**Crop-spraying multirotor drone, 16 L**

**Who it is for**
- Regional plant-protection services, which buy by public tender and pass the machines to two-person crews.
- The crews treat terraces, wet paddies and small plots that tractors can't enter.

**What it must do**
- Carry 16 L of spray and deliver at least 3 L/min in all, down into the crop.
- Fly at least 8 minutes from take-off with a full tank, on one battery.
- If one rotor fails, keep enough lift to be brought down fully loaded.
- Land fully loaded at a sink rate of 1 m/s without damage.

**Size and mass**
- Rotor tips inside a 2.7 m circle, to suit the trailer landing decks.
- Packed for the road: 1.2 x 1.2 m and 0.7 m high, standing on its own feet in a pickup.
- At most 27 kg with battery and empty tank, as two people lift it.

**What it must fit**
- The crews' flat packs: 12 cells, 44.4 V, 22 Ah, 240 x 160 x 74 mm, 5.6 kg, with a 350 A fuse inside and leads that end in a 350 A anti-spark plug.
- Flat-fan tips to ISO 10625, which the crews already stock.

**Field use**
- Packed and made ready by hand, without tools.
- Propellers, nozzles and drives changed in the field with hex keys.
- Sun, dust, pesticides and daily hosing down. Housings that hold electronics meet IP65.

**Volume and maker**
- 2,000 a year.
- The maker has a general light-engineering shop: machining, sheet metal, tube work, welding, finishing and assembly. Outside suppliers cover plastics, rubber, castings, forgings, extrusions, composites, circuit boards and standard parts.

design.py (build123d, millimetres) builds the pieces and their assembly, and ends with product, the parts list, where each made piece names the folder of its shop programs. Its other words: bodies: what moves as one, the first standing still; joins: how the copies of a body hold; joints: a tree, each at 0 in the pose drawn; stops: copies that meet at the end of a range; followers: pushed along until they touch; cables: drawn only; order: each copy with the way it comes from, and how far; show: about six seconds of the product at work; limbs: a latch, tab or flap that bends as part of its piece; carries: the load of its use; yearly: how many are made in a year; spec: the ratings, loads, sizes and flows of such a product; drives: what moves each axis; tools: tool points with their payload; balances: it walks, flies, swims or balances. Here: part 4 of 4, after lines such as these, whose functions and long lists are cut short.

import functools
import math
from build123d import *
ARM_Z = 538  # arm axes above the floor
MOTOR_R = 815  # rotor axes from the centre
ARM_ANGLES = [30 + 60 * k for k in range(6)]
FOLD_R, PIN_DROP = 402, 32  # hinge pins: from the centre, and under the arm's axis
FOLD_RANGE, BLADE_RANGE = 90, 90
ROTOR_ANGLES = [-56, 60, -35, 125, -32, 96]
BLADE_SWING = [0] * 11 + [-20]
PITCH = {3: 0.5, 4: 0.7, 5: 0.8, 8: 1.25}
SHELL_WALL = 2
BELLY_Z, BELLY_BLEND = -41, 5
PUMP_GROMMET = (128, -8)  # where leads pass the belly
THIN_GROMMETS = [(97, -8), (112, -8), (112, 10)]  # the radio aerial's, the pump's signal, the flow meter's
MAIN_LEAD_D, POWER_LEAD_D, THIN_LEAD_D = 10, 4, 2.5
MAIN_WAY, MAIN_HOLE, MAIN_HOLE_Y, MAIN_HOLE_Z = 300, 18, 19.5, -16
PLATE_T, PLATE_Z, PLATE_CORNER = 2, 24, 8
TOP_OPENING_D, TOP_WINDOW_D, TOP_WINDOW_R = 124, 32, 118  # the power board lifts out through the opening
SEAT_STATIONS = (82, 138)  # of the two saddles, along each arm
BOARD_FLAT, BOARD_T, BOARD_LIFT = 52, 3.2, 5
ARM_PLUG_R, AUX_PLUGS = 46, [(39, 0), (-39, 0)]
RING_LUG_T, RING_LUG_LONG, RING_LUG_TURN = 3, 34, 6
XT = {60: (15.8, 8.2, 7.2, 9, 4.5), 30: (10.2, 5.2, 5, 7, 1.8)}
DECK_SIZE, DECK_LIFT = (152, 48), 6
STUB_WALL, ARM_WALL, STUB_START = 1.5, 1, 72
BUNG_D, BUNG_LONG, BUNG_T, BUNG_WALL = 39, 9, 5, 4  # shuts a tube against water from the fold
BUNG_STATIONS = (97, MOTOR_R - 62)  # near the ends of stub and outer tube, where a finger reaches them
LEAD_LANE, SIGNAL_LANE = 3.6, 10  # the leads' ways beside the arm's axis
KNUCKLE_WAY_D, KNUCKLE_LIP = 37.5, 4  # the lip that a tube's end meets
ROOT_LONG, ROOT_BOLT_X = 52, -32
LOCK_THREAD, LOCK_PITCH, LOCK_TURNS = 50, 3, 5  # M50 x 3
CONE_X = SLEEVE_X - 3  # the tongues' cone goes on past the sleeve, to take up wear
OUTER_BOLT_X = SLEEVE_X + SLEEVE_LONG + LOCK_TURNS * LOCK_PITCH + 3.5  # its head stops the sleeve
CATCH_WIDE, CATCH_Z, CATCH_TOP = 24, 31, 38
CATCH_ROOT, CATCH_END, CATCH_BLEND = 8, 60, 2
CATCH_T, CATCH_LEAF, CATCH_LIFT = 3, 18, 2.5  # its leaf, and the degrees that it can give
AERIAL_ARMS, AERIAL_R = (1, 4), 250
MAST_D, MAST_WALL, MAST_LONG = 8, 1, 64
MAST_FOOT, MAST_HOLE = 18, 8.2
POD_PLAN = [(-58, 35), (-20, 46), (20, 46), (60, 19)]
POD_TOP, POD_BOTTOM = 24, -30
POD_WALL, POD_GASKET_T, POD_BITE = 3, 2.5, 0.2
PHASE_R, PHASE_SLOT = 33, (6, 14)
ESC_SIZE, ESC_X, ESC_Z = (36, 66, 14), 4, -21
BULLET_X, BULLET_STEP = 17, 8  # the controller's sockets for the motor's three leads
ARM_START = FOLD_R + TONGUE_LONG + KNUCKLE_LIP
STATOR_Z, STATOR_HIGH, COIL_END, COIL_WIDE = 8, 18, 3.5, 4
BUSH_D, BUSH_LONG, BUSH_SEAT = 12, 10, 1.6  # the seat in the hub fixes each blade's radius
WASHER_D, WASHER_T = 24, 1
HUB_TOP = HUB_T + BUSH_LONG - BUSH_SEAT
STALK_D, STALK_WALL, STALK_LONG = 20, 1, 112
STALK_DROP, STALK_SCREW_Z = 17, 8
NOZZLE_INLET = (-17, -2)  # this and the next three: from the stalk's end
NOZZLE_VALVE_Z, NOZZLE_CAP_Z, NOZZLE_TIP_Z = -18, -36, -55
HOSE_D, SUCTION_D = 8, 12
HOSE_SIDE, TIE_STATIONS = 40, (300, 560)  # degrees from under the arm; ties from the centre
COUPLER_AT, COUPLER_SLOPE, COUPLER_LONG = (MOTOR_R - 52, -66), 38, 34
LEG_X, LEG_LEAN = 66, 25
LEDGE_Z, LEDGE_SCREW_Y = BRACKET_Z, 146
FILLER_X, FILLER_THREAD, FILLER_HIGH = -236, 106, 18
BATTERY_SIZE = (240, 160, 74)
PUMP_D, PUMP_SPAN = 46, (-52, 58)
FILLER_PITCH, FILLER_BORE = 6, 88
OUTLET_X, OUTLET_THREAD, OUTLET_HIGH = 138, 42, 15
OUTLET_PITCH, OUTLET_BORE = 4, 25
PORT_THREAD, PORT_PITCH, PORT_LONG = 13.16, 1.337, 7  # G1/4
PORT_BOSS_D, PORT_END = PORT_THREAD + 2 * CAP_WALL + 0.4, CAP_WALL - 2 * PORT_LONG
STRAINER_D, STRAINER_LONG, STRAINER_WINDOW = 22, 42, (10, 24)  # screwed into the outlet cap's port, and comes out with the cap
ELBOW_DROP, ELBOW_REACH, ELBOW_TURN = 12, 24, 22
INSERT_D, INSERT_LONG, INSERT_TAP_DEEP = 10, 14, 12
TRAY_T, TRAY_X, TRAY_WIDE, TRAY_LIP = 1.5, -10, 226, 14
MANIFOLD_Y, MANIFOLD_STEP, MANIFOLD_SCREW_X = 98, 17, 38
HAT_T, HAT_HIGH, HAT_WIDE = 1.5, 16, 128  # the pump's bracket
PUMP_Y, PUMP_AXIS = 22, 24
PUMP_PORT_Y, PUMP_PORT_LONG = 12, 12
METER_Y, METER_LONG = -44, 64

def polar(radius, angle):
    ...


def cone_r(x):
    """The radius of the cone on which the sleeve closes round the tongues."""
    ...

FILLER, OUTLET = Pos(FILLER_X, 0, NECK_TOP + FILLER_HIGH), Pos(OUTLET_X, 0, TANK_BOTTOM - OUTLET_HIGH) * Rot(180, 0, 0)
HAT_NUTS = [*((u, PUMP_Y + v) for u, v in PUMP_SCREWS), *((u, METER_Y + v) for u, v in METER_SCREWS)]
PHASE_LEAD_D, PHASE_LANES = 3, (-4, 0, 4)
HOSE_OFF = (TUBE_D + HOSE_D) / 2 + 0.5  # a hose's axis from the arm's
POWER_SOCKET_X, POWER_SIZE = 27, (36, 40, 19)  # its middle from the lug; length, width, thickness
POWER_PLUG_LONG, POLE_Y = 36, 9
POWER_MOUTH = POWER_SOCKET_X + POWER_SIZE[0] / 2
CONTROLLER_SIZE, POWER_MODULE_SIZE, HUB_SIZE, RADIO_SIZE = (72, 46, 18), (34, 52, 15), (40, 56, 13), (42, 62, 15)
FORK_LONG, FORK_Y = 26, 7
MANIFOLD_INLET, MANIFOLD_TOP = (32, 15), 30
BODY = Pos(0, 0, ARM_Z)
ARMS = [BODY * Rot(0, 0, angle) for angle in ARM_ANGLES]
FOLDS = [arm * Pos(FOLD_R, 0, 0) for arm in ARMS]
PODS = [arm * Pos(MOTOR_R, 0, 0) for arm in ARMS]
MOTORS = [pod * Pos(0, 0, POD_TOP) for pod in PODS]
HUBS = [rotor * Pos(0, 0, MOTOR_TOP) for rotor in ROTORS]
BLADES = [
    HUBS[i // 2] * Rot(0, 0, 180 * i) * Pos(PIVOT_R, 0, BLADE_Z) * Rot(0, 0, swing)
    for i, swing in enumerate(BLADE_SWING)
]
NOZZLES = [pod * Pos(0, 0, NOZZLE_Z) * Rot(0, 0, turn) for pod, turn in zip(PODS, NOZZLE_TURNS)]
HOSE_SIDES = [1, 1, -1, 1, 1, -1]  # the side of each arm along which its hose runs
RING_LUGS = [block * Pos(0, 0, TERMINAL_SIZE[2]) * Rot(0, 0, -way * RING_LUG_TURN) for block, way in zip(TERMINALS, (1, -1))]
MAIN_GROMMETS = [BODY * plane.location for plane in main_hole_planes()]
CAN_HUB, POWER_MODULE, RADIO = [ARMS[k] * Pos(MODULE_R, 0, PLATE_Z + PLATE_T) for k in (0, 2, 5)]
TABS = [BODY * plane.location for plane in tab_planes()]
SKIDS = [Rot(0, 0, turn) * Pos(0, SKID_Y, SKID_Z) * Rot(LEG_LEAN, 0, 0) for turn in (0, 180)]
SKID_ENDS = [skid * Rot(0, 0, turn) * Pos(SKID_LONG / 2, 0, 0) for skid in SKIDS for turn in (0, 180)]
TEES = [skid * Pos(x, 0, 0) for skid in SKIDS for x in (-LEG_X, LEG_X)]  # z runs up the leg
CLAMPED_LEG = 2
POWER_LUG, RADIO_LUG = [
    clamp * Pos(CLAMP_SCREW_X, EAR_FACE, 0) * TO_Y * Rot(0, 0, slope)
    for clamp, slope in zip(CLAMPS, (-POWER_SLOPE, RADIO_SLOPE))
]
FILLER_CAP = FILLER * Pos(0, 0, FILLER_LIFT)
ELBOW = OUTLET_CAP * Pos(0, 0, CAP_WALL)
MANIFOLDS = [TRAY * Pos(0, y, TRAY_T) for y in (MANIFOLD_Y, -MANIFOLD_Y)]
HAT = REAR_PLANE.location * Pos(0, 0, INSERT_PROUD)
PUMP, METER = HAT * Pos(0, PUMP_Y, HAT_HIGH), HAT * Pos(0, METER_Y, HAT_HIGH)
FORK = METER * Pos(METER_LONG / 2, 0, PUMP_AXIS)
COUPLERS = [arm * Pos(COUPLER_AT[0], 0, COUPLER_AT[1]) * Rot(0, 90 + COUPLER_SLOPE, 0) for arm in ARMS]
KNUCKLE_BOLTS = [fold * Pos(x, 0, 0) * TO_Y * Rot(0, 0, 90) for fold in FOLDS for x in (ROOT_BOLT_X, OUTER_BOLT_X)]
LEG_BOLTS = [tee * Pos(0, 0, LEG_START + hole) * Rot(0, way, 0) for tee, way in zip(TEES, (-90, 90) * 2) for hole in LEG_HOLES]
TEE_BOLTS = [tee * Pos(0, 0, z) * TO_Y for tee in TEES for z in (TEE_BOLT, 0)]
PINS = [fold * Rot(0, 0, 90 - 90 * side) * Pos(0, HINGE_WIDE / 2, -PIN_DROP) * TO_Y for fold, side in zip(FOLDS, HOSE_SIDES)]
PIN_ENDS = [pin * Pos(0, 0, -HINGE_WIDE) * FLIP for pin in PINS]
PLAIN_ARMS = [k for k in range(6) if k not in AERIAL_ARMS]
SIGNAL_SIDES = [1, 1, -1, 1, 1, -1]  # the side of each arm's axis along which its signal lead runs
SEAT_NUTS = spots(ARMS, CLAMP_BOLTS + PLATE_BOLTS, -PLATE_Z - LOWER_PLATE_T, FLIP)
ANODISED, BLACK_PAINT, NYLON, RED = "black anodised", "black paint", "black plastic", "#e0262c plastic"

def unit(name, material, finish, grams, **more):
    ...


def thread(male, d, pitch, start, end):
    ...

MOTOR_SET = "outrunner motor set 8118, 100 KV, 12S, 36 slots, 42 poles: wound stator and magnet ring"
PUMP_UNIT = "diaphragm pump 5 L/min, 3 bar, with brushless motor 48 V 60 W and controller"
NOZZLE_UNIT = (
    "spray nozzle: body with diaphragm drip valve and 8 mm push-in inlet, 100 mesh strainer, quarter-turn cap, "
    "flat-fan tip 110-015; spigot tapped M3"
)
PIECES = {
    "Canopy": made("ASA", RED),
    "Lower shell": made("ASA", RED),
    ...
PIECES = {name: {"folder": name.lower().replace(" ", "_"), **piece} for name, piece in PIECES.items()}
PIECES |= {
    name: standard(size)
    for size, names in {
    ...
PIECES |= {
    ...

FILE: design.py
    "Arm socket": unit("XT60 board socket, 60 V 60 A", "PA6", "yellow plastic", 3.5),
    "Arm plug": unit("XT60 cable plug, 60 V 60 A", "PA6", "yellow plastic", 4),
    "Small socket": unit("XT30 board socket, 60 V 15 A", "PA6", "yellow plastic", 1),
    "Small plug": unit("XT30 cable plug, 60 V 15 A", "PA6", "yellow plastic", 1.2),
    "Deck damper": unit("silicone damping ball for 7 mm holes", "silicone", "blue rubber", 1),
    "Flight controller": unit(
        "flight controller for sprayers, 5 V 5 W, with gyros, accelerometers and barometer", "aluminium", "dark grey paint",
        87,
    ),
    "Power module": unit("power module 12S to 5 V 3 A and 12 V 3 A, with voltage sensing", "aluminium", "black paint", 41),
    "CAN hub": unit("CAN hub 12 V, 8 ports", "ABS", NYLON, 35),
    "Radio unit": unit("radio receiver and data link 2.4 GHz, 12 V 6 W, with fan", "aluminium", "black paint", 74),
    "Satellite aerial": unit("satellite receiver with compass, 5 V 0.5 W, for an 8 mm mast", "ASA", "white plastic", 40),
    "Radio aerial": unit("2.4 GHz dipole aerial on a swivel lug", "ABS", NYLON, 12),
    "Hose tie": unit("cable tie 4.8 x 200", "PA6", NYLON, 1.2, flexible=True),
    "Speed controller": unit(
        "potted sensorless speed controller 12S, 80 A, with three 4 mm bullet sockets", "aluminium", "dark grey paint", 85
    ),
    "Lamp": unit("sealed LED navigation lamp 12 V 1 W, grommet-mounted for a 14 mm hole", "PC", "white plastic", 6),
    "Stator": unit(MOTOR_SET, "electrical steel and copper", "copper", 350),
    "Magnet ring": unit(MOTOR_SET, "steel and NdFeB", "black paint", 112),
    "Shaft shim": unit("shim ring DIN 988 12 x 18 x 0.5", "steel", "steel", 0.6),
    "Shaft circlip": unit(
        "shaft circlip DIN 471 12 x 1, groove 11.5 x 1.1", "spring steel", "blackened spring steel", 0.5, flexible=True
    ),
    "Blade bush": unit(f"spacer bush {BUSH_D} x 5.3 x {BUSH_LONG}, hard-anodised aluminium", "aluminium", "aluminium", 2.5),
    "Blade washer": unit(f"nylon shim washer {BUSH_D + 0.4} x {WASHER_D} x {WASHER_T}", "PA6", "white plastic", 0.3),
    "Nozzle body": unit(
        NOZZLE_UNIT, "acetal (POM)", NYLON, 28,
        threads=[thread(
            False, 3, PITCH[3], (0, STALK_WALL + 0.05 - STALK_D / 2, STALK_SCREW_Z), (0, 0, STALK_SCREW_Z)
        )],
    ),
    "Nozzle cap": unit(NOZZLE_UNIT, "acetal (POM)", "#1f9a62 plastic", 6),
    "Nozzle strainer": unit(NOZZLE_UNIT, "PP", "#1f9a62 plastic", 1.2),
    "Nozzle tip": unit(NOZZLE_UNIT, "acetal (POM)", "#1f9a62 plastic", 1.5),
    "Hose coupler": unit("push-in straight connector for 8 mm hose", "PBT", NYLON, 6),
    "Skid plug": unit("ribbed rubber end plug for a 20 x 1.5 tube", "rubber", "black rubber", 2.5),
    "Power socket": unit("anti-spark socket with 12 mm contacts, in a housing with a lug, 60 V 350 A", "PA6", NYLON, 60),
    "Power plug": unit("anti-spark plug with 12 mm contacts, 60 V 350 A", "PA6", NYLON, 55),
    "Tank insert": unit(
        f"blind knurled heat-set insert M5, {INSERT_D} x {INSERT_LONG}", "stainless steel 304",
        "stainless steel", 6.5, threads=[thread(False, 5, PITCH[5], (0, 0, 0), (0, 0, -INSERT_TAP_DEEP))],
    ),
    "Filler screen": unit("filler strainer basket 88 x 70, rim 93, 18 mesh", "PP", "white plastic", 22),
    "Suction strainer": unit(
        f"thimble strainer G1/4 male, {STRAINER_D} across, 50 mesh", "PP", "blue plastic", 4,
        threads=[thread(True, PORT_THREAD, PORT_PITCH, (0, 0, PORT_END), (0, 0, PORT_END + PORT_LONG - 1))],
    ),
    "Suction elbow": unit(
        "swivelling push-in elbow G1/4, 12 mm hose, with sealing ring", "acetal (POM)", "white plastic", 12,
        threads=[thread(True, PORT_THREAD, PORT_PITCH, (0, 0, 0), (0, 0, -PORT_LONG))],
    ),
    "Pump": unit(PUMP_UNIT, "PP and aluminium", NYLON, 320),
    "Pump rotor": unit(PUMP_UNIT, "steel", "steel", 70),

    "Flow meter": unit("turbine flow meter 5 V, 0.3 to 6 L/min, 8 mm push-in", "acetal (POM)", NYLON, 40),
    "Hose fork": unit("plug-in Y for 8 mm hose", "PBT", NYLON, 8),
    "Manifold": unit("push-in manifold, one inlet, three outlets, 8 mm hose", "PBT", NYLON, 24),
    "Battery": unit(
        "lithium polymer battery 12S 44.4 V 22 Ah 25 C, flat pack 240 x 160 x 74 in a thin hard case, with 350 A fuse, "
        "protection board and thermistor",
        "lithium polymer",
        "dark grey plastic",
        5600,
    ),
    "Battery strap": unit("hook-and-loop battery strap 25 x 560", "fabric", "black fabric", 14),
}


def named(piece, *numbers):
    return [f"{piece}-{n + 1}" for n in numbers]


def share(piece, k, each=1):
    """The copies of a piece that belong to arm, leg or side k."""
    return named(piece, *range(k * each, (k + 1) * each))


def one(piece, k=0):
    return f"{piece}-{k + 1}"


def every(piece, count):
    return named(piece, *range(count))


def stub(k):
    return one("Aerial stub", AERIAL_ARMS.index(k)) if k in AERIAL_ARMS else one("Arm stub", PLAIN_ARMS.index(k))


def stub_bung(k):
    return one("Aerial bung", AERIAL_ARMS.index(k)) if k in AERIAL_ARMS else one("Arm bung", 6 + PLAIN_ARMS.index(k))


def blade(k, side):
    return one("Clockwise blade" if k % 2 else "Anticlockwise blade", k // 2 * 2 + side)


def at(place, x=0, y=0, z=0):
    return [round(v, 3) for v in (place * Pos(x, y, z)).position]


def toward(place, x=0, y=0, z=0):
    return [round(v, 5) for v in ((place * Pos(x, y, z)).position - place.position).normalized()]


SIX, WORLD, UP, DOWN = range(6), Location(), [0, 0, 1], [0, 0, -1]
ON_ARM = {
    "Outer knuckle": 1, "Arm tube": 1, "Pod top": 1, "Pod bottom": 1, "Pod gasket": 2, "Pod screw": 6,
    "Speed controller": 1, "Controller screw": 2, "Lamp": 1, "Motor base": 1, "Motor screw": 4, "Phase grommet": 1,
    "Stator": 1, "Bearing outer ring": 2, "Bearing spacer": 1, "Arm bung": 1, "Stalk mount": 1, "Stalk bush": 2,
    "Stalk screw": 2, "Stalk": 1, "Nozzle body": 1, "Nozzle cap": 1, "Nozzle tip": 1, "Nozzle screw": 1, "Hose coupler": 1,
    "Nozzle strainer": 1,
}
ON_ROTOR = {
    "Bearing inner ring": 2, "Magnet ring": 1, "Motor bell": 1, "Motor shaft": 1, "Shaft shim": 1, "Shaft circlip": 1,
    "Propeller hub": 1, "Hub screw": 2, "Blade bush": 2, "Blade strap": 1, "Strap washer": 2,
    "Blade bolt": 2, "Drag ring": 2, "Inner spacer": 1,
}
LOCK_RANGE = 360 * LOCK_TURNS
SPIN = [1, -1] * 3  # anticlockwise and clockwise in turn
ACROSS = [(angle + 90 - rest) % 180 for angle, rest in zip(ARM_ANGLES, ROTOR_ANGLES)]  # turns each hub square to its arm

bodies = {
    "frame": ["Lower plate-1"],
    "pump rotor": ["Pump rotor-1"],
    "filler cap": ["Filler cap-1", "Filler gasket-1", "Breather-1"],
}
joints = [
    {
        "name": "pump", "type": "hinge", "on": "frame", "moves": "pump rotor", "at": at(PUMP, z=PUMP_AXIS),
        "axis": toward(PUMP, x=1),
    },
    {
        "name": "filler cap", "type": "screw", "on": "frame", "moves": "filler cap", "at": at(FILLER_CAP), "axis": UP,
        "pitch": FILLER_PITCH, "range": [0, 720], "comes_out": True,
    },
]
drives = [{"joint": "pump", "by": ["Pump-1", "Pump rotor-1"], "rated": 0.15, "peak": 0.3, "speed": 21000, "brake": False}]
stops, limbs, followers, joins = [], [], [], []
for k in SIX:
    n = k + 1
    arm, rotor = f"arm {n}", f"rotor {n}"
    bodies[arm] = [copy for piece, each in ON_ARM.items() for copy in share(piece, k, each)] + [
        one(piece, 2 * k + 1) for piece in ("Knuckle bolt", "Knuckle post", "Hose tie")
    ]
    bodies[f"sleeve {n}"] = [one("Lock sleeve", k)]
    bodies[rotor] = [copy for piece, each in ON_ROTOR.items() for copy in share(piece, k, each)]
    limbs.append({
        "name": f"catch {n}",
        "of": one("Root knuckle", k),
        "box": [
            [CATCH_ROOT + CATCH_BLEND, -CATCH_WIDE / 2 - 1, cone_r(CONE_X) + 0.2],
            [CATCH_END + 1, CATCH_WIDE / 2 + 1, CATCH_TOP + 1],
        ],
        "at": at(FOLDS[k], CATCH_ROOT + CATCH_BLEND, 0, CATCH_Z + CATCH_T / 2),
        "axis": toward(ARMS[k], y=-1),
        "range": [0, CATCH_LIFT],
    })
    followers.append({"joint": f"catch {n}", "between": [f"catch {n}", one("Lock sleeve", k)], "toward": -1})
    joints += [
        {
            "name": f"fold {n}", "type": "hinge", "on": "frame", "moves": arm, "at": at(FOLDS[k], z=-PIN_DROP),
            "axis": toward(ARMS[k], y=1), "range": [0, FOLD_RANGE],
            "after": {f"lock {n}": LOCK_RANGE, rotor: ACROSS[k]},
            "holds_by": [one("Lock sleeve", k), one("Root knuckle", k)],
        },
        {
            "name": f"lock {n}", "type": "screw", "on": arm, "moves": f"sleeve {n}", "at": at(FOLDS[k]),
            "axis": toward(ARMS[k], x=1), "pitch": LOCK_PITCH, "range": [0, LOCK_RANGE],
        },
        {"name": rotor, "type": "hinge", "on": arm, "moves": rotor, "at": at(MOTORS[k]), "axis": UP},
    ]
    # 0.095 N m/A: the winding bears 30 A for good and 58 A for seconds; the propeller takes 2.2 N m hovering, 4.7 at most
    drives.append({
        "joint": rotor, "by": [one("Stator", k), one("Magnet ring", k)], "rated": 2.8, "peak": 5.5, "speed": 26400,
        "brake": False,
    })
    stops += [
        {"joint": f"fold {n}", "at": end, "between": [one("Outer knuckle", k), one("Root knuckle", k)]}
        for end in (0, FOLD_RANGE)
    ]
    stops += [
        {"joint": f"lock {n}", "at": end, "between": [one("Lock sleeve", k), other]}
        for end, other in ((0, one("Root knuckle", k)), (LOCK_RANGE, one("Knuckle bolt", 2 * k + 1)))
    ]
    for side, letter in enumerate("ab"):
        name, ends = f"blade {n}{letter}", [end - BLADE_SWING[2 * k + side] for end in (-BLADE_RANGE, BLADE_RANGE)]
        washers = share("Blade washer", 2 * k + side, 2)
        bodies[name] = [blade(k, side), *washers]
        joints.append({
            "name": name, "type": "hinge", "on": rotor, "moves": name, "at": at(BLADES[2 * k + side]), "axis": UP,
            "range": ends, "holds_by": [one("Drag ring", 2 * k + side), washers[0]],
        })
        stops += [{"joint": name, "at": end, "between": [blade(k, side), one("Propeller hub", k)]} for end in ends]
    joins += [
        [stub(k), one("Root knuckle", k), "glue"],
        [one("Arm tube", k), one("Outer knuckle", k), "glue"],
        [one("Stator", k), one("Motor base", k), "glue"],
        [one("Magnet ring", k), one("Motor bell", k), "glue"],
        [one("Motor shaft", k), one("Motor bell", k), "press"],
        [one("Stalk", k), one("Stalk mount", k), "glue"],
        [one("Arm socket", k), "Power board-1", "solder"],
        [one("Arm plug", k), one("Arm socket", k), "press"],  # plugged in, and held by its sprung contacts
        [one("Shell insert", k), "Lower shell-1", "press"],  # its knurl is melted in
        [stub_bung(k), stub(k), "press"],
        [one("Arm bung", k), one("Arm tube", k), "press"],
        [one("Hose tie", 2 * k), stub(k), "tie"],
        [one("Hose tie", 2 * k + 1), one("Arm tube", k), "tie"],
        [one("Pod top", k), one("Arm tube", k), "clamp"],
        [one("Pod bottom", k), one("Arm tube", k), "clamp"],
        [one("Body seal", k), "Lower shell-1", "glue"],
    ]
    joins += [[ring_copy, one("Motor base", k), "press"] for ring_copy in share("Bearing outer ring", k, 2)] + [
        [ring_copy, one("Motor shaft", k), "press"] for ring_copy in share("Bearing inner ring", k, 2)
    ]
for i, k in enumerate(AERIAL_ARMS):
    joins += [
        [one("Aerial mount", i), stub(k), "glue"],
        [one("Aerial mast", i), one("Aerial mount", i), "glue"],
        [one("Satellite aerial", i), one("Aerial mast", i), "glue"],
        [one("Small socket", i), "Power board-1", "solder"],
        [one("Small plug", i), one("Small socket", i), "press"],  # plugged in
        [one("Board terminal", i), "Power board-1", "press"],
        [one("Leg clamp", i), one("Leg", CLAMPED_LEG), "clamp"],
    ]
for k in range(4):
    joins += [
        [one("Board standoff", k), "Lower plate-1", "press"],
        [one("Skid sleeve", k), one("Skid", k // 2), "glue"],
        [one("Skid plug", k), one("Skid", k // 2), "press"],
        [one("Tray nut", k), "Battery tray-1", "press"],
        [one("Skid tee", k), one("Skid", k // 2), "glue"],
        *([one("Leg", k), one(fitting, k), "glue"] for fitting in ("Leg socket", "Tank bracket", "Skid tee")),
    ]
joins += [[insert, "Tank-1", "press"] for insert in every("Tank insert", 12)]  # their knurls are melted in
joins += [[nut, "Pump bracket-1", "press"] for nut in every("Bracket nut", len(HAT_NUTS))]
joins += [[nut, "Lower plate-1", "press"] for nut in every("Seat nut", len(SEAT_NUTS))]
joins += [[module, "Top plate-1", "glue"] for module in ("Power module-1", "CAN hub-1", "Radio unit-1")]  # on adhesive pads
joins += [
    ["Flight controller-1", "Controller deck-1", "glue"],
    ["Battery pad-1", "Battery tray-1", "glue"],
    ["Power plug-1", "Power socket-1", "press"],  # plugged in
    ["Hose fork-1", "Flow meter-1", "press"],  # gripped by the push-in collet
    ["Filler gasket-1", "Filler cap-1", "press"],
    ["Breather-1", "Filler cap-1", "press"],
]
joins += [[strap, "Battery-1", "tie"] for strap in every("Battery strap", 2)]
# Each hose coupler hangs in its hose, whose two ends its collets grip; the hose is drawn in one length


def put(names, way, travel=40, **more):
    return {"put": [names] if isinstance(names, str) else list(names), "from": way, "travel": travel, **more}


def first(names):
    return {"put": [names] if isinstance(names, str) else list(names)}


def group(name, *steps):
    return {"group": name, "steps": list(steps)}


def bolted(i, lug):
    """The screw of a leg clamp."""
    return [
        put(one("Clamp screw", i), toward(lug, z=1), 30),
        *(put(one(piece, i), toward(lug, z=-1), 12) for piece in ("Clamp washer", "Clamp nut")),
    ]


def posted(kind, i):
    """A binding post from one side, and its screw from the other."""
    place = {"Knuckle": KNUCKLE_BOLTS, "Leg": LEG_BOLTS, "Tee": TEE_BOLTS}[kind][i]
    return [
        put(one(f"{kind} post", i), toward(place, z=-1), 50 if kind == "Knuckle" else 32),
        put(one(f"{kind} bolt", i), toward(place, z=1), 15),
    ]


def drive_steps(k):
    """A motor, built aside and screwed to the upper half of its pod."""
    rings = [[one("Bearing outer ring", 2 * k + i), one("Bearing inner ring", 2 * k + i)] for i in (0, 1)]
    return group(
        f"drive {k + 1}",
        first(one("Motor base", k)),
        put(rings[0], DOWN),
        put(one("Bearing spacer", k), DOWN),
        put(one("Inner spacer", k), DOWN),
        put(rings[1], DOWN),
        put(one("Stator", k), UP),
        group(
            f"bell {k + 1}", first(one("Motor bell", k)), put(one("Magnet ring", k), DOWN),
            put(one("Motor shaft", k), UP, 50),
        ),
        put(f"@bell {k + 1}", UP, 50),
        put(one("Shaft shim", k), DOWN, 10),
        put(one("Shaft circlip", k), DOWN, 10),
        put(one("Pod top", k), DOWN),
        put(share("Motor screw", k, 4), DOWN),
        put(one("Phase grommet", k), DOWN, 15),
    )


def arm_steps(k):
    """The outer arm with its pod, the fold, and the stub, as one unit."""
    out, inward, n = toward(ARMS[k], x=1), toward(ARMS[k], x=-1), k + 1
    i = AERIAL_ARMS.index(k) if k in AERIAL_ARMS else None
    aerial = [] if i is None else [
        put(one("Aerial mount", i), out, 170), put(one("Aerial mast", i), UP), put(one("Satellite aerial", i), UP)
    ]
    stack = [one("Hinge washer", k), *share("Hinge spring", k, 4), one("Hinge nut", k)]
    return [
        drive_steps(k),
        group(
            f"pod base {n}", first(one("Pod bottom", k)), put(one("Speed controller", k), UP),
            put(share("Controller screw", k, 2), UP),
        ),
        group(
            f"outer arm {n}", first(one("Arm tube", k)), put(one("Arm bung", k), out, 45), put(f"@drive {n}", UP),
            put(one("Lamp", k), DOWN), put(share("Pod gasket", k, 2), DOWN), put(f"@pod base {n}", DOWN, 50),
            put(share("Pod screw", k, 6), DOWN, 50),
        ),
        group(
            f"arm unit {n}", first(stub(k)), put(stub_bung(k), inward, 30), put(one("Arm collar", k), inward, 100), *aerial,
            put(one("Root knuckle", k), out, 60), *posted("Knuckle", 2 * k), put(one("Outer knuckle", k), out, 60),
            put(one("Hinge pin", k), toward(PINS[k], z=1), 50),
            *(put(copy, toward(PIN_ENDS[k], z=1), 15) for copy in stack),
            put(one("Lock sleeve", k), out, 80), put(f"@outer arm {n}", out, 60), *posted("Knuckle", 2 * k + 1),
        ),
    ]


def clamping_steps(k):
    """Each arm is levelled and made fast before the next one comes."""
    lower, upper = share("Arm seat", k, 2)
    return [put(lower, UP), put(f"@arm unit {k + 1}", UP, 60), put(upper, UP), put(share("Seat bolt", k, 2), UP, 70)]


def finishing_steps(k):
    """Nozzle, propeller and ties of one arm."""
    n, washers = k + 1, share("Blade washer", k, 4)
    return [
        group(
            f"nozzle {n}",
            first(one("Stalk", k)),
            put([one(piece, k) for piece in ("Nozzle body", "Nozzle strainer", "Nozzle cap", "Nozzle tip")], DOWN),
            put(one("Nozzle screw", k), toward(NOZZLES[k], y=-1), 20),
        ),
        put(one("Stalk mount", k), DOWN),
        put(share("Stalk bush", k, 2), DOWN, 10),
        put(share("Stalk screw", k, 2), DOWN, 20),
        put(f"@nozzle {n}", DOWN, 50),
        group(
            f"propeller {n}", first(one("Propeller hub", k)), put(share("Blade bush", k, 2), UP),
            put(share("Drag ring", k, 2), UP), put(washers[::2], UP), put([blade(k, 0), blade(k, 1)], UP),
            put(washers[1::2], UP), put(one("Blade strap", k), UP), put(share("Strap washer", k, 2), UP),
            put(share("Blade bolt", k, 2), UP),
        ),
        put(f"@propeller {n}", UP),
        put(share("Hub screw", k, 2), UP),
        put(one("Hose coupler", k), DOWN),
        {"put": share("Hose tie", k, 2), "in_place": "tied"},
    ]


def leg_steps(k):
    down = toward(TEES[k], z=-1)
    clamps = [put(one("Leg clamp", i), down, 525) for i in range(2)] if k == CLAMPED_LEG else []
    return [
        put(one("Leg", k), down, 60),
        *posted("Leg", 2 * k),
        *clamps,
        put(one("Tank bracket", k), down, 345),
        *posted("Leg", 2 * k + 1),
    ]


def skid_steps(side):
    steps = [first(one("Skid", side))]
    for k, end in ((2 * side, 2 * side + 1), (2 * side + 1, 2 * side)):
        way = toward(SKID_ENDS[end], x=1)
        steps += [
            put(one("Skid tee", k), way, 220),
            *posted("Tee", 2 * k + 1),
            put(one("Skid sleeve", end), way, 140),
            put(one("Skid plug", end), way, 20),
        ]
    return [
        group(f"skid {side + 1}", *steps),
        put(f"@skid {side + 1}", toward(SKIDS[side], z=-1)),
        *posted("Tee", 4 * side),
        *posted("Tee", 4 * side + 2),
    ]


REAR = toward(HAT, z=1)
order = [
    first("Lower plate-1"),
    put(every("Board standoff", 4) + every("Seat nut", 24), DOWN),
    group(
        "board", first("Power board-1"), put(every("Board terminal", 2), UP),
        put(every("Arm socket", 6) + every("Small socket", 2), UP),
    ),
    put("@board", UP),
    put(every("Board screw", 4), UP),
    *(step for k in SIX for step in arm_steps(k)),
    *(step for k in SIX for step in clamping_steps(k)),
    put([*every("Arm plug", 6), "Small plug-2"], UP),
    put("Top plate-1", UP),
    put(share("Seat bolt", 1, 12), UP, 70),
    group(
        "belly",
        first("Lower shell-1"),
        *(put(one("Shell insert", k), toward(TABS[k], z=1), 15) for k in SIX),
        put("Body vent-1", DOWN, 15),
    ),
    put("@belly", DOWN, 70),
    put(every("Leg socket", 4), DOWN),
    put(every("Socket screw", 16), UP, 70),
    *(step for k in range(4) for step in leg_steps(k)),
    *skid_steps(0),
    *skid_steps(1),
    put("Power socket-1", toward(POWER_LUG, z=1)),
    *bolted(0, POWER_LUG),
    *(put(every(piece, 2), UP, 60) for piece in ("Cable lug", "Terminal washer", "Terminal screw")),
    *(put(one("Main grommet", i), toward(place, z=1), 15) for i, place in enumerate(MAIN_GROMMETS)),
    put("Radio aerial-1", toward(RADIO_LUG, z=1)),
    *bolted(1, RADIO_LUG),
    group(
        "pump set",
        first("Pump bracket-1"),
        put(every("Bracket nut", len(HAT_NUTS)), toward(HAT, z=-1), 20),
        put(["Pump-1", "Pump rotor-1"], REAR),
        put("Flow meter-1", REAR),
        put(every("Pump screw", len(HAT_NUTS)), REAR, 60),
        put("Hose fork-1", toward(HAT, x=1)),
    ),
    group(
        "tray", first("Battery tray-1"), put(every("Tray nut", 4), DOWN), put(every("Manifold", 2), UP),
        put(every("Manifold screw", 4), UP), put("Battery pad-1", UP),
    ),
    group(
        "outlet", first("Outlet cap-1"), put(["Outlet gasket-1", "Suction strainer-1"], UP), put("Suction elbow-1", DOWN)
    ),
    group(
        "tank", first("Tank-1"), put(share("Tank insert", 0, 4), DOWN), put(share("Tank insert", 1, 4), UP),
        put(share("Tank insert", 2, 4), REAR),
        {
            "put": ["@outlet"], "path": [[0, 0, -OUTLET_HIGH - 2], [0, 0, -STRAINER_LONG]], "lead": OUTLET_PITCH,
            "at": at(OUTLET),
        },
        put("@tray", UP), put(share("Tank screw", 1, 4), UP), put("@pump set", REAR), put(share("Tank screw", 2, 4), REAR),
    ),
    put("@tank", [-1, 0, 0], 450),
    put(share("Tank screw", 0, 4), DOWN, 30),
    # the leads from the tank go up through the bare holes with their plugs on, and then the slit grommets go round them
    put("Small plug-1", UP),
    put(["Pump grommet-1", *every("Signal grommet", 3)], DOWN, 15),
    put("Filler screen-1", UP, 80),
    group("lid", first("Filler cap-1"), put("Filler gasket-1", DOWN), put("Breather-1", UP, 15)),
    put("@lid", UP, FILLER_HIGH + 2, lead=FILLER_PITCH, at=at(FILLER)),
    put(every("Deck damper", 4), UP),
    put("Controller deck-1", UP),
    put("Flight controller-1", UP),
    put(["Power module-1", "CAN hub-1", "Radio unit-1"], UP),
    put(every("Body seal", 6), UP, 60),
    put("Canopy-1", UP, 90),
    *(put(one(piece, k), toward(TABS[k], z=1), 15) for k in SIX for piece in ("Canopy washer", "Canopy screw")),
    *(step for k in SIX for step in finishing_steps(k)),
    put("Battery-1", [1, 0, 0], 320),
    {"put": every("Battery strap", 2), "in_place": "wound"},
    put("Power plug-1", toward(POWER_LUG, x=1), 20),
]


def run(body, place, *points):
    """Points of a cable's way, each with its heading, given in the frame of a place."""
    return [[body, at(place, *point), toward(place, *heading)] for point, heading in points]


def cable(d, finish, *runs):
    return {"d": d, "finish": finish, "through": [point for points in runs for point in points]}


X, Y, Z, NX, NY, NZ = (1, 0, 0), (0, 1, 0), (0, 0, 1), (-1, 0, 0), (0, -1, 0), (0, 0, -1)
PLUS, MINUS, SIGNAL, HOSE = "red rubber", "black rubber", "grey rubber", "white plastic"
PORT_Z = PLATE_Z + 2 * PLATE_T + DECK_LIFT + CONTROLLER_SIZE[2] / 2  # of the controller's sockets, over the arm axes
MODULE_Z = PLATE_Z + PLATE_T + 7
PORT_X, PORT_Y = CONTROLLER_SIZE[0] / 2, CONTROLLER_SIZE[1] / 2 - 1.5
ESC_BACK, ESC_TOP = MOTOR_R + ESC_X - ESC_SIZE[0] / 2, ESC_Z + ESC_SIZE[2]
WAVE_STEP, WAVE_HIGH, LEAD_Z = 40, 11, -7  # how the leads lie in an arm
# The phase leads lie in a loop, one above the other, so that they are plugged in while the pod is open
PHASE_LOOP = [((10, -25), NY), ((21, -36), X), ((PHASE_R, -16), Y)]
PHASE_LOOP_Z, PHASE_LOOP_STEP = 8, 3.2
UNDER_BELLY, BESIDE_BATTERY = ARM_Z + BELLY_Z - 15, BATTERY_SIZE[1] / 2 + 8  # leads keep out of the battery's way


def down_the_arm(k, y):
    """Through both bungs and under both posts to the speed controller. The waves give 50 mm of slack; folding takes 39."""
    inner, outer = BUNG_STATIONS

    def waves(start, count):
        return [(start + WAVE_STEP * i, WAVE_HIGH * (-1) ** i) for i in range(count)]

    stub_way = [
        (inner - BUNG_LONG - 2, 0), (inner + 2, 0), *waves(AERIAL_R - WAVE_STEP, 4), (FOLD_R + ROOT_BOLT_X, LEAD_Z),
        (FOLD_R - KNUCKLE_LIP, LEAD_Z),
    ]
    arm_way = [
        (ARM_START, LEAD_Z), (FOLD_R + OUTER_BOLT_X, LEAD_Z), *waves(outer - 5.5 * WAVE_STEP, 5), (outer - 2, 0),
        (outer + BUNG_LONG + 2, 0), (ESC_BACK, ESC_TOP - 5),
    ]
    return [
        point
        for body, way in (("frame", stub_way), (f"arm {k + 1}", arm_way))
        for point in run(body, ARMS[k], *(((x, y, z), X) for x, z in way))
    ]


def from_controller(port_x, side):
    """Out of a socket in the controller's side and down through the top plate's opening."""
    return run(
        "frame", BODY, ((port_x, side * PORT_Y, PORT_Z), (0, side, 0)), ((port_x, side * (PORT_Y + 13), PORT_Z - 14), NZ)
    )


# Rails:
#   44.4 V, 104 A in loaded hover, 308 A at full throttle, 350 A at the drives' peak: battery (550 A) with its 350 A fuse,
#     350 A plug (pulled, it isolates everything), two 25 mm2 silicone leads, ring lugs on 350 A terminals, power board
#   44.4 V, 17 A hovering, 51 A at full throttle and 58 A at peak, six times: 60 A fuse on the board, XT60, two 12 AWG leads
#     in the arm, 80 A speed controller with its own current limit, three phase leads with bullet plugs, stator
#   44.4 V, 1.5 A: 5 A fuse, XT30, twin lead, pump with its own controller
#   44.4 V, 1 A: 5 A fuse, XT30, twin lead, power module, which gives 5 V 3 A (flight controller, satellite aerials, flow
#     meter) and 12 V 3 A (CAN hub, radio unit and its fan)
#   12 V, 0.1 A: each speed controller feeds its lamp
# Signals: the flight controller reaches each speed controller, the pump, the flow meter, both aerials, the hub and the
# radio by a lead of its own. Twin, coaxial and many-cored leads are each drawn as one cable
# There are no brakes, encoders or stop button: the drives stop when the pilot disarms, or when their signal is lost.
cables = []
for k in SIX:
    arm, body, side = ARMS[k], f"arm {k + 1}", 1 if k < 3 else -1
    plug_top = BOARD_LIFT - PLATE_Z + BOARD_T + 2 * XT[60][3]
    for y, finish in ((-LEAD_LANE, PLUS), (LEAD_LANE, MINUS)):
        cables.append(cable(
            POWER_LEAD_D, finish,
            run("frame", arm, ((ARM_PLUG_R, y, plug_top), Z), ((ARM_PLUG_R + 13, y, plug_top + 13), X)), down_the_arm(k, y),
        ))
    port_x, lane = (25, -5, -25, -25, 5, 25)[k], SIGNAL_SIDES[k] * SIGNAL_LANE
    cables.append(cable(
        THIN_LEAD_D, SIGNAL, from_controller(port_x, side), run("frame", arm, ((STUB_START + 2, lane, 4), (1, 0, -0.2))),
        down_the_arm(k, lane),
    ))
    for i, (y, finish) in enumerate(zip(PHASE_LANES[::-1], ("blue rubber", "yellow rubber", PLUS)), -1):
        cables.append(cable(
            PHASE_LEAD_D,
            finish,
            run(
                body, PODS[k], ((BULLET_X, i * BULLET_STEP, ESC_TOP - 5), Z), ((BULLET_X, i * BULLET_STEP, ESC_TOP + 2), Z),
                *(((*spot, PHASE_LOOP_Z + i * PHASE_LOOP_STEP), heading) for spot, heading in PHASE_LOOP),
                ((PHASE_R, y, POD_TOP - POD_WALL - 1), Z), ((PHASE_R, y, POD_TOP + STATOR_Z - COIL_END), Z),
            ),
        ))
    cables.append(cable(
        2, SIGNAL, run(body, PODS[k], ((ESC_X + ESC_SIZE[0] / 2, 0, ESC_TOP - 4), X), ((POD_PLAN[-1][0] - 9, 0, 0), X))
    ))
    # delivery hose: from the manifold, inside the legs, under the arm and past the fold, through the coupler to the nozzle
    tie_z, tie_y = polar(HOSE_OFF, 180 - HOSE_SIDES[k] * HOSE_SIDE)
    way, wide = [1, 0, -1, -1, 0, 1][k], 24 * HOSE_SIDES[k]
    start = run(
        "frame", MANIFOLDS[k // 3], ((way * MANIFOLD_STEP, 0, MANIFOLD_TOP - 6), Z),
        ((way * MANIFOLD_STEP, 0, MANIFOLD_TOP), Z),
    )
    past_leg = run(
        "frame", WORLD, ((way * LEG_X, side * (MANIFOLD_Y - 5), 456), (way, 0, 0.15)),
        ((way * 108, side * (MANIFOLD_Y - 7), 460), (way, 0, 0.2)),
    ) if way else []
    cables.append(cable(
        HOSE_D,
        HOSE,
        start,
        past_leg,
        run(
            "frame", arm, ((205, tie_y, -36), (1, 0, 0.35)), ((TIE_STATIONS[0], tie_y, tie_z), X),
            ((FOLD_R - 30, wide, -26), (1, 0, -0.1)),
        ),
        run(
            body, arm, ((FOLD_R + 55, wide, -26), (1, 0, 0.1)), ((TIE_STATIONS[1], tie_y, tie_z), X),
            ((MOTOR_R - 140, tie_y / 3, -28), (1, -tie_y / 150, -0.16)),
        ),
        run(body, COUPLERS[k], ((0, 0, -COUPLER_LONG / 2), Z), ((0, 0, COUPLER_LONG / 2), Z)),
        run(
            body, NOZZLES[k], ((NOZZLE_INLET[0] - 3, 0, NOZZLE_INLET[1] + 26), (0.15, 0, -1)),
            ((NOZZLE_INLET[0], 0, NOZZLE_INLET[1]), NZ),
            ((NOZZLE_INLET[0], 0, NOZZLE_INLET[1] - 8), NZ),
        ),
    ))
for k, port_x in zip(AERIAL_ARMS, (5, -5)):
    cables.append(cable(
        THIN_LEAD_D,
        MINUS,
        from_controller(port_x, 1 if k < 3 else -1),
        run(
            "frame",
            ARMS[k],
            ((STUB_START + 2, -SIGNAL_LANE, 4), (1, 0, -0.2)),
            *(((x, -SIGNAL_LANE, 0), X) for x in (BUNG_STATIONS[0] - BUNG_LONG - 2, AERIAL_R - 30)),
            ((AERIAL_R, 0, MAST_FOOT - 1), Z),
            ((AERIAL_R, 0, MAST_FOOT + MAST_LONG), Z),
        ),
    ))
MAIN_LANE, PLUG_END = BODY * Rot(0, 0, MAIN_WAY), POWER_MOUTH + POWER_PLUG_LONG
BATTERY_LOOPS = [
    [((172, -12, 464), (1, -0.4, 0.1)), ((238, -112, 422), (-0.4, -1, -0.6))],
    [((164, -28, 458), (1, -0.4, 0)), ((226, -116, 408), (-0.4, -1, -0.6))],
]
SOCKET_LOOPS = [((116, -168, 486), (-0.1, 0, 1)), ((95, -184, 489), (-0.5, 0.1, 1))]
for i, (way, finish) in enumerate(((1, PLUS), (-1, MINUS))):
    # from the battery's rear, round to the plug
    cables.append(cable(
        MAIN_LEAD_D,
        finish,
        run("frame", WORLD, ((TRAY_X + BATTERY_SIZE[0] / 2, way * POLE_Y - 5, 450), X), *BATTERY_LOOPS[i]),
        run("frame", POWER_LUG, ((PLUG_END, way * POLE_Y, POWER_SIZE[2] / 2), NX)),
    ))
    # from the socket's outer face, up through the skirt, and between the clamps of two arms to the board
    cables.append(cable(
        MAIN_LEAD_D,
        finish,
        run("frame", POWER_LUG, ((POWER_SOCKET_X, way * POLE_Y, POWER_SIZE[2]), Z)),
        run("frame", WORLD, SOCKET_LOOPS[i]),
        run("frame", MAIN_GROMMETS[i], ((0, 0, 3), NZ), ((0, 0, -SHELL_WALL - 3), NZ)),
        run("frame", MAIN_LANE, ((SEAT_STATIONS[0], way * (MAIN_LEAD_D / 2 + 0.3), 0), NX)),
        run("frame", RING_LUGS[i], ((RING_LUG_LONG - 5, 0, MAIN_LEAD_D / 2 + 0.5), NX)),
    ))
SMALL_TOP = BOARD_LIFT - PLATE_Z + BOARD_T + 2 * XT[30][3]


def through_belly(spot, side, x, z):
    """Down through a grommet, across under the belly, and down beside the battery's way at x, as far as z."""
    reach = side * BESIDE_BATTERY
    return [
        *run("frame", BODY, ((*spot, -PLATE_Z), NZ), ((*spot, BELLY_Z - 1), NZ)),
        *run(
            "frame", WORLD, ((spot[0] + 2, spot[1] + side * 14, UNDER_BELLY), (0.15, side, 0)),
            ((x - 4, reach - side * 14, UNDER_BELLY), (0.3, side, 0)), ((x, reach, UNDER_BELLY - 14), NZ),
            ((x + 4, reach, z), (0.2, 0, -1)),
        ),
    ]


cables += [
    cable(
        POWER_LEAD_D,
        MINUS,
        run(
            "frame", BODY, ((*AUX_PLUGS[0], SMALL_TOP), Z), ((AUX_PLUGS[0][0] + 14, 0, SMALL_TOP + 14), X),
            ((TOP_WINDOW_R - 10, 1, 4), (1, 0, -0.3)),
        ),
        through_belly(PUMP_GROMMET, -1, 154, 430),
        run("frame", WORLD, ((192, -BESIDE_BATTERY, 399), X), ((230, -64, 375), (0.6, 1, -0.1))),
        run("frame", PUMP, ((PUMP_SPAN[1], 4, PUMP_AXIS), NX)),
    ),
    cable(
        THIN_LEAD_D,
        SIGNAL,
        run(
            "frame", BODY, ((PORT_X, 4, PORT_Z), X), ((TOP_WINDOW_R - 20, 0, PORT_Z - 2), (1, -0.3, 0)),
            ((TOP_WINDOW_R - 2, -7, PLATE_Z), NZ),
        ),
        through_belly(THIN_GROMMETS[1], -1, 145, 428),
        run("frame", WORLD, ((190, -BESIDE_BATTERY, 394.5), X), ((224, -60, 371), (0.6, 1, -0.1))),
        run("frame", PUMP, ((PUMP_SPAN[1], 4, PUMP_AXIS - 8), NX)),
    ),
    cable(
        THIN_LEAD_D,
        SIGNAL,
        run(
            "frame", BODY, ((PORT_X, 9, PORT_Z), X), ((TOP_WINDOW_R - 20, 8, PORT_Z - 2), X),
            ((TOP_WINDOW_R - 4, 10, PLATE_Z), NZ),
        ),
        through_belly(THIN_GROMMETS[2], 1, 145, 428),
        run("frame", WORLD, ((183, BESIDE_BATTERY, 394), X)),
        run("frame", METER, ((45, -22, PUMP_AXIS + 6), (-1, 0.4, 0.1)), ((13.5, 0, PUMP_AXIS + 10), NX)),
    ),
    cable(
        THIN_LEAD_D,
        MINUS,
        run("frame", RADIO, ((-14, RADIO_SIZE[1] / 2 - 1.5, 7.5), Y)),
        run("frame", BODY, ((TOP_WINDOW_R - 8, -5, PLATE_Z - 2), NZ)),
        through_belly(THIN_GROMMETS[0], -1, 137, 445),
        run("frame", WORLD, ((110, -122, 417), (-0.6, -1, -0.3)), ((70, -178, 392), (-1, -0.3, 0))),
        run("frame", RADIO_LUG, ((8, 0, 11.5), X)),
    ),
    cable(
        POWER_LEAD_D,
        PLUS,
        run("frame", BODY, ((*AUX_PLUGS[1], SMALL_TOP), Z), ((-34, 22, PLATE_Z), (-0.4, 0.8, 1))),
        run("frame", POWER_MODULE, ((-POWER_MODULE_SIZE[0] / 2 + 1.5, -10, 7.5), X)),
    ),
    cable(
        3,
        SIGNAL,
        run("frame", POWER_MODULE, ((-POWER_MODULE_SIZE[0] / 2 + 1.5, 10, 7.5), NX)),
        run("frame", BODY, ((-62, 14, PORT_Z + 1), (1, -0.6, 0)), ((-PORT_X, 8, PORT_Z), X)),
    ),
    cable(
        3,
        SIGNAL,
        run("frame", POWER_MODULE, ((0, -POWER_MODULE_SIZE[1] / 2, 7), NY)),
        run("frame", BODY, ((0, 110, MODULE_Z + 3), X)),
        run("frame", CAN_HUB, ((0, HUB_SIZE[1] / 2, 7), NY)),
    ),
    cable(
        3, SIGNAL, run("frame", CAN_HUB, ((-HUB_SIZE[0] / 2 + 1.5, 5.5, 6.5), NX)),
        run("frame", BODY, ((PORT_X, 17, PORT_Z), NX)),
    ),
    cable(
        3, SIGNAL, run("frame", RADIO, ((-RADIO_SIZE[0] / 2 + 1.5, 0, 7.5), NX)),
        run("frame", BODY, ((PORT_X, -12, PORT_Z), NX)),
    ),
    cable(
        3,
        PLUS,
        run("frame", CAN_HUB, ((12, -HUB_SIZE[1] / 2, 7), NY)),
        run("frame", BODY, ((TOP_WINDOW_R + 17, 0, MODULE_Z), NY)),
        run("frame", RADIO, ((12, RADIO_SIZE[1] / 2, 7), NY)),
    ),
]
# suction hose, pump to flow meter, and the two feeds from the fork to the manifolds
FEED_WAYS = [
    [((245, 78, 386), (-0.6, 1, 0.45)), ((200, MANIFOLD_Y + 2, 400), (-1, 0, 0.2))],
    [((254, 6, 384), (-0.1, -1, 0)), ((243, -70, 386), (-0.3, -1, 0.1)), ((200, -MANIFOLD_Y - 2, 402), (-1, 0, 0.2))],
]
cables += [
    cable(
        SUCTION_D,
        HOSE,
        run("frame", ELBOW, ((ELBOW_REACH - 10, 0, ELBOW_DROP), X), ((ELBOW_REACH + 34, 0, ELBOW_DROP), X)),
        run(
            "frame", PUMP, ((PUMP_SPAN[0] - PUMP_PORT_LONG, PUMP_PORT_Y, PUMP_AXIS), X),
            ((PUMP_SPAN[0], PUMP_PORT_Y, PUMP_AXIS), X),
        ),
    ),
    cable(
        HOSE_D,
        HOSE,
        run(
            "frame", PUMP, ((PUMP_SPAN[0], -PUMP_PORT_Y, PUMP_AXIS), NX),
            ((PUMP_SPAN[0] - PUMP_PORT_LONG, -PUMP_PORT_Y, PUMP_AXIS), NX),
        ),
        run(
            "frame",
            HAT,
            ((PUMP_SPAN[0] - PUMP_PORT_LONG - 27, (PUMP_Y - PUMP_PORT_Y + METER_Y) / 2, HAT_HIGH + PUMP_AXIS), NY),
        ),
        run("frame", METER, ((PUMP_SPAN[0] - PUMP_PORT_LONG, 0, PUMP_AXIS), X), ((-METER_LONG / 2 + 12, 0, PUMP_AXIS), X)),
    ),
    *(
        cable(
            HOSE_D,
            HOSE,
            run("frame", FORK, ((FORK_LONG - 12, -side * FORK_Y, 0), X), ((FORK_LONG + 4, -side * FORK_Y, 0), X)),
            run("frame", WORLD, *way),
            run(
                "frame", manifold, ((MANIFOLD_INLET[0] + 50, 0, MANIFOLD_INLET[1]), NX),
                ((MANIFOLD_INLET[0] - 8, 0, MANIFOLD_INLET[1]), NX),
            ),
        )
        for manifold, side, way in zip(MANIFOLDS, (1, -1), FEED_WAYS)
    ),
]

SHOW_TURNS = 5
spun = {f"rotor {k + 1}": ACROSS[k] + SPIN[k] * 360 * SHOW_TURNS for k in SIX}
# with its hub square to the arm, a blade that points to the arm's left folds inward by a positive angle
stowed = {
    f"blade {k + 1}{letter}": math.copysign(
        BLADE_RANGE, polar(1, ROTOR_ANGLES[k] + ACROSS[k] + 180 * side - ARM_ANGLES[k])[1]
    ) - BLADE_SWING[2 * k + side]
    for k in SIX
    for side, letter in enumerate("ab")
}

product = {
    "name": "Six-rotor crop-spraying drone, 16 L",
    "yearly": 2000,
    "pieces": PIECES,
    "bodies": bodies,
    "joins": joins,
    "joints": joints,
    "limbs": limbs,
    "followers": followers,
    "stops": stops,
    "drives": drives,
    "tools": [{"on": "Tank-1", "at": [0, 0, LEDGE_Z], "payload_kg": 16}],
    "balances": True,
    "cables": cables,
    "order": order,
    "carries": [{"on": ["Tank-1"], "newtons": 160}],
    "show": [{"move": {**spun, "pump": 3600}, "seconds": 3, "steady": True},
             {"move": stowed, "seconds": 0.7},
             {"move": {f"lock {k + 1}": LOCK_RANGE for k in SIX}, "seconds": 0.6},
             {"move": {f"fold {k + 1}": FOLD_RANGE for k in SIX}, "seconds": 1.2},
             {"move": {f"fold {k + 1}": 0 for k in SIX}, "seconds": 1}],
    # grams: an estimate with battery and an empty tank; the pack alone is 5.6 kg
    "spec": {"grams": 21000, "volts": 44.4, "watts": 4500, "ip": 65,
             "loads": [{"on": "Propeller hub-1", "newtons": 140, "way": UP, "at": at(HUBS[0], z=HUB_TOP)}],  # full throttle
             "flows": [{"of": "water", "bar": 0, "in": at(OUTLET, -STRAINER_D, 0, -2 * OUTLET_HIGH),
                        "out": at(ELBOW, ELBOW_REACH - 2, 0, ELBOW_DROP), "bore": 8},
                       {"of": "water", "bar": 3, "in": at(NOZZLES[0], NOZZLE_INLET[0], 0, NOZZLE_INLET[1] - 2),
                        "out": at(NOZZLES[0], z=NOZZLE_TIP_Z + 1), "bore": 3}]},
}
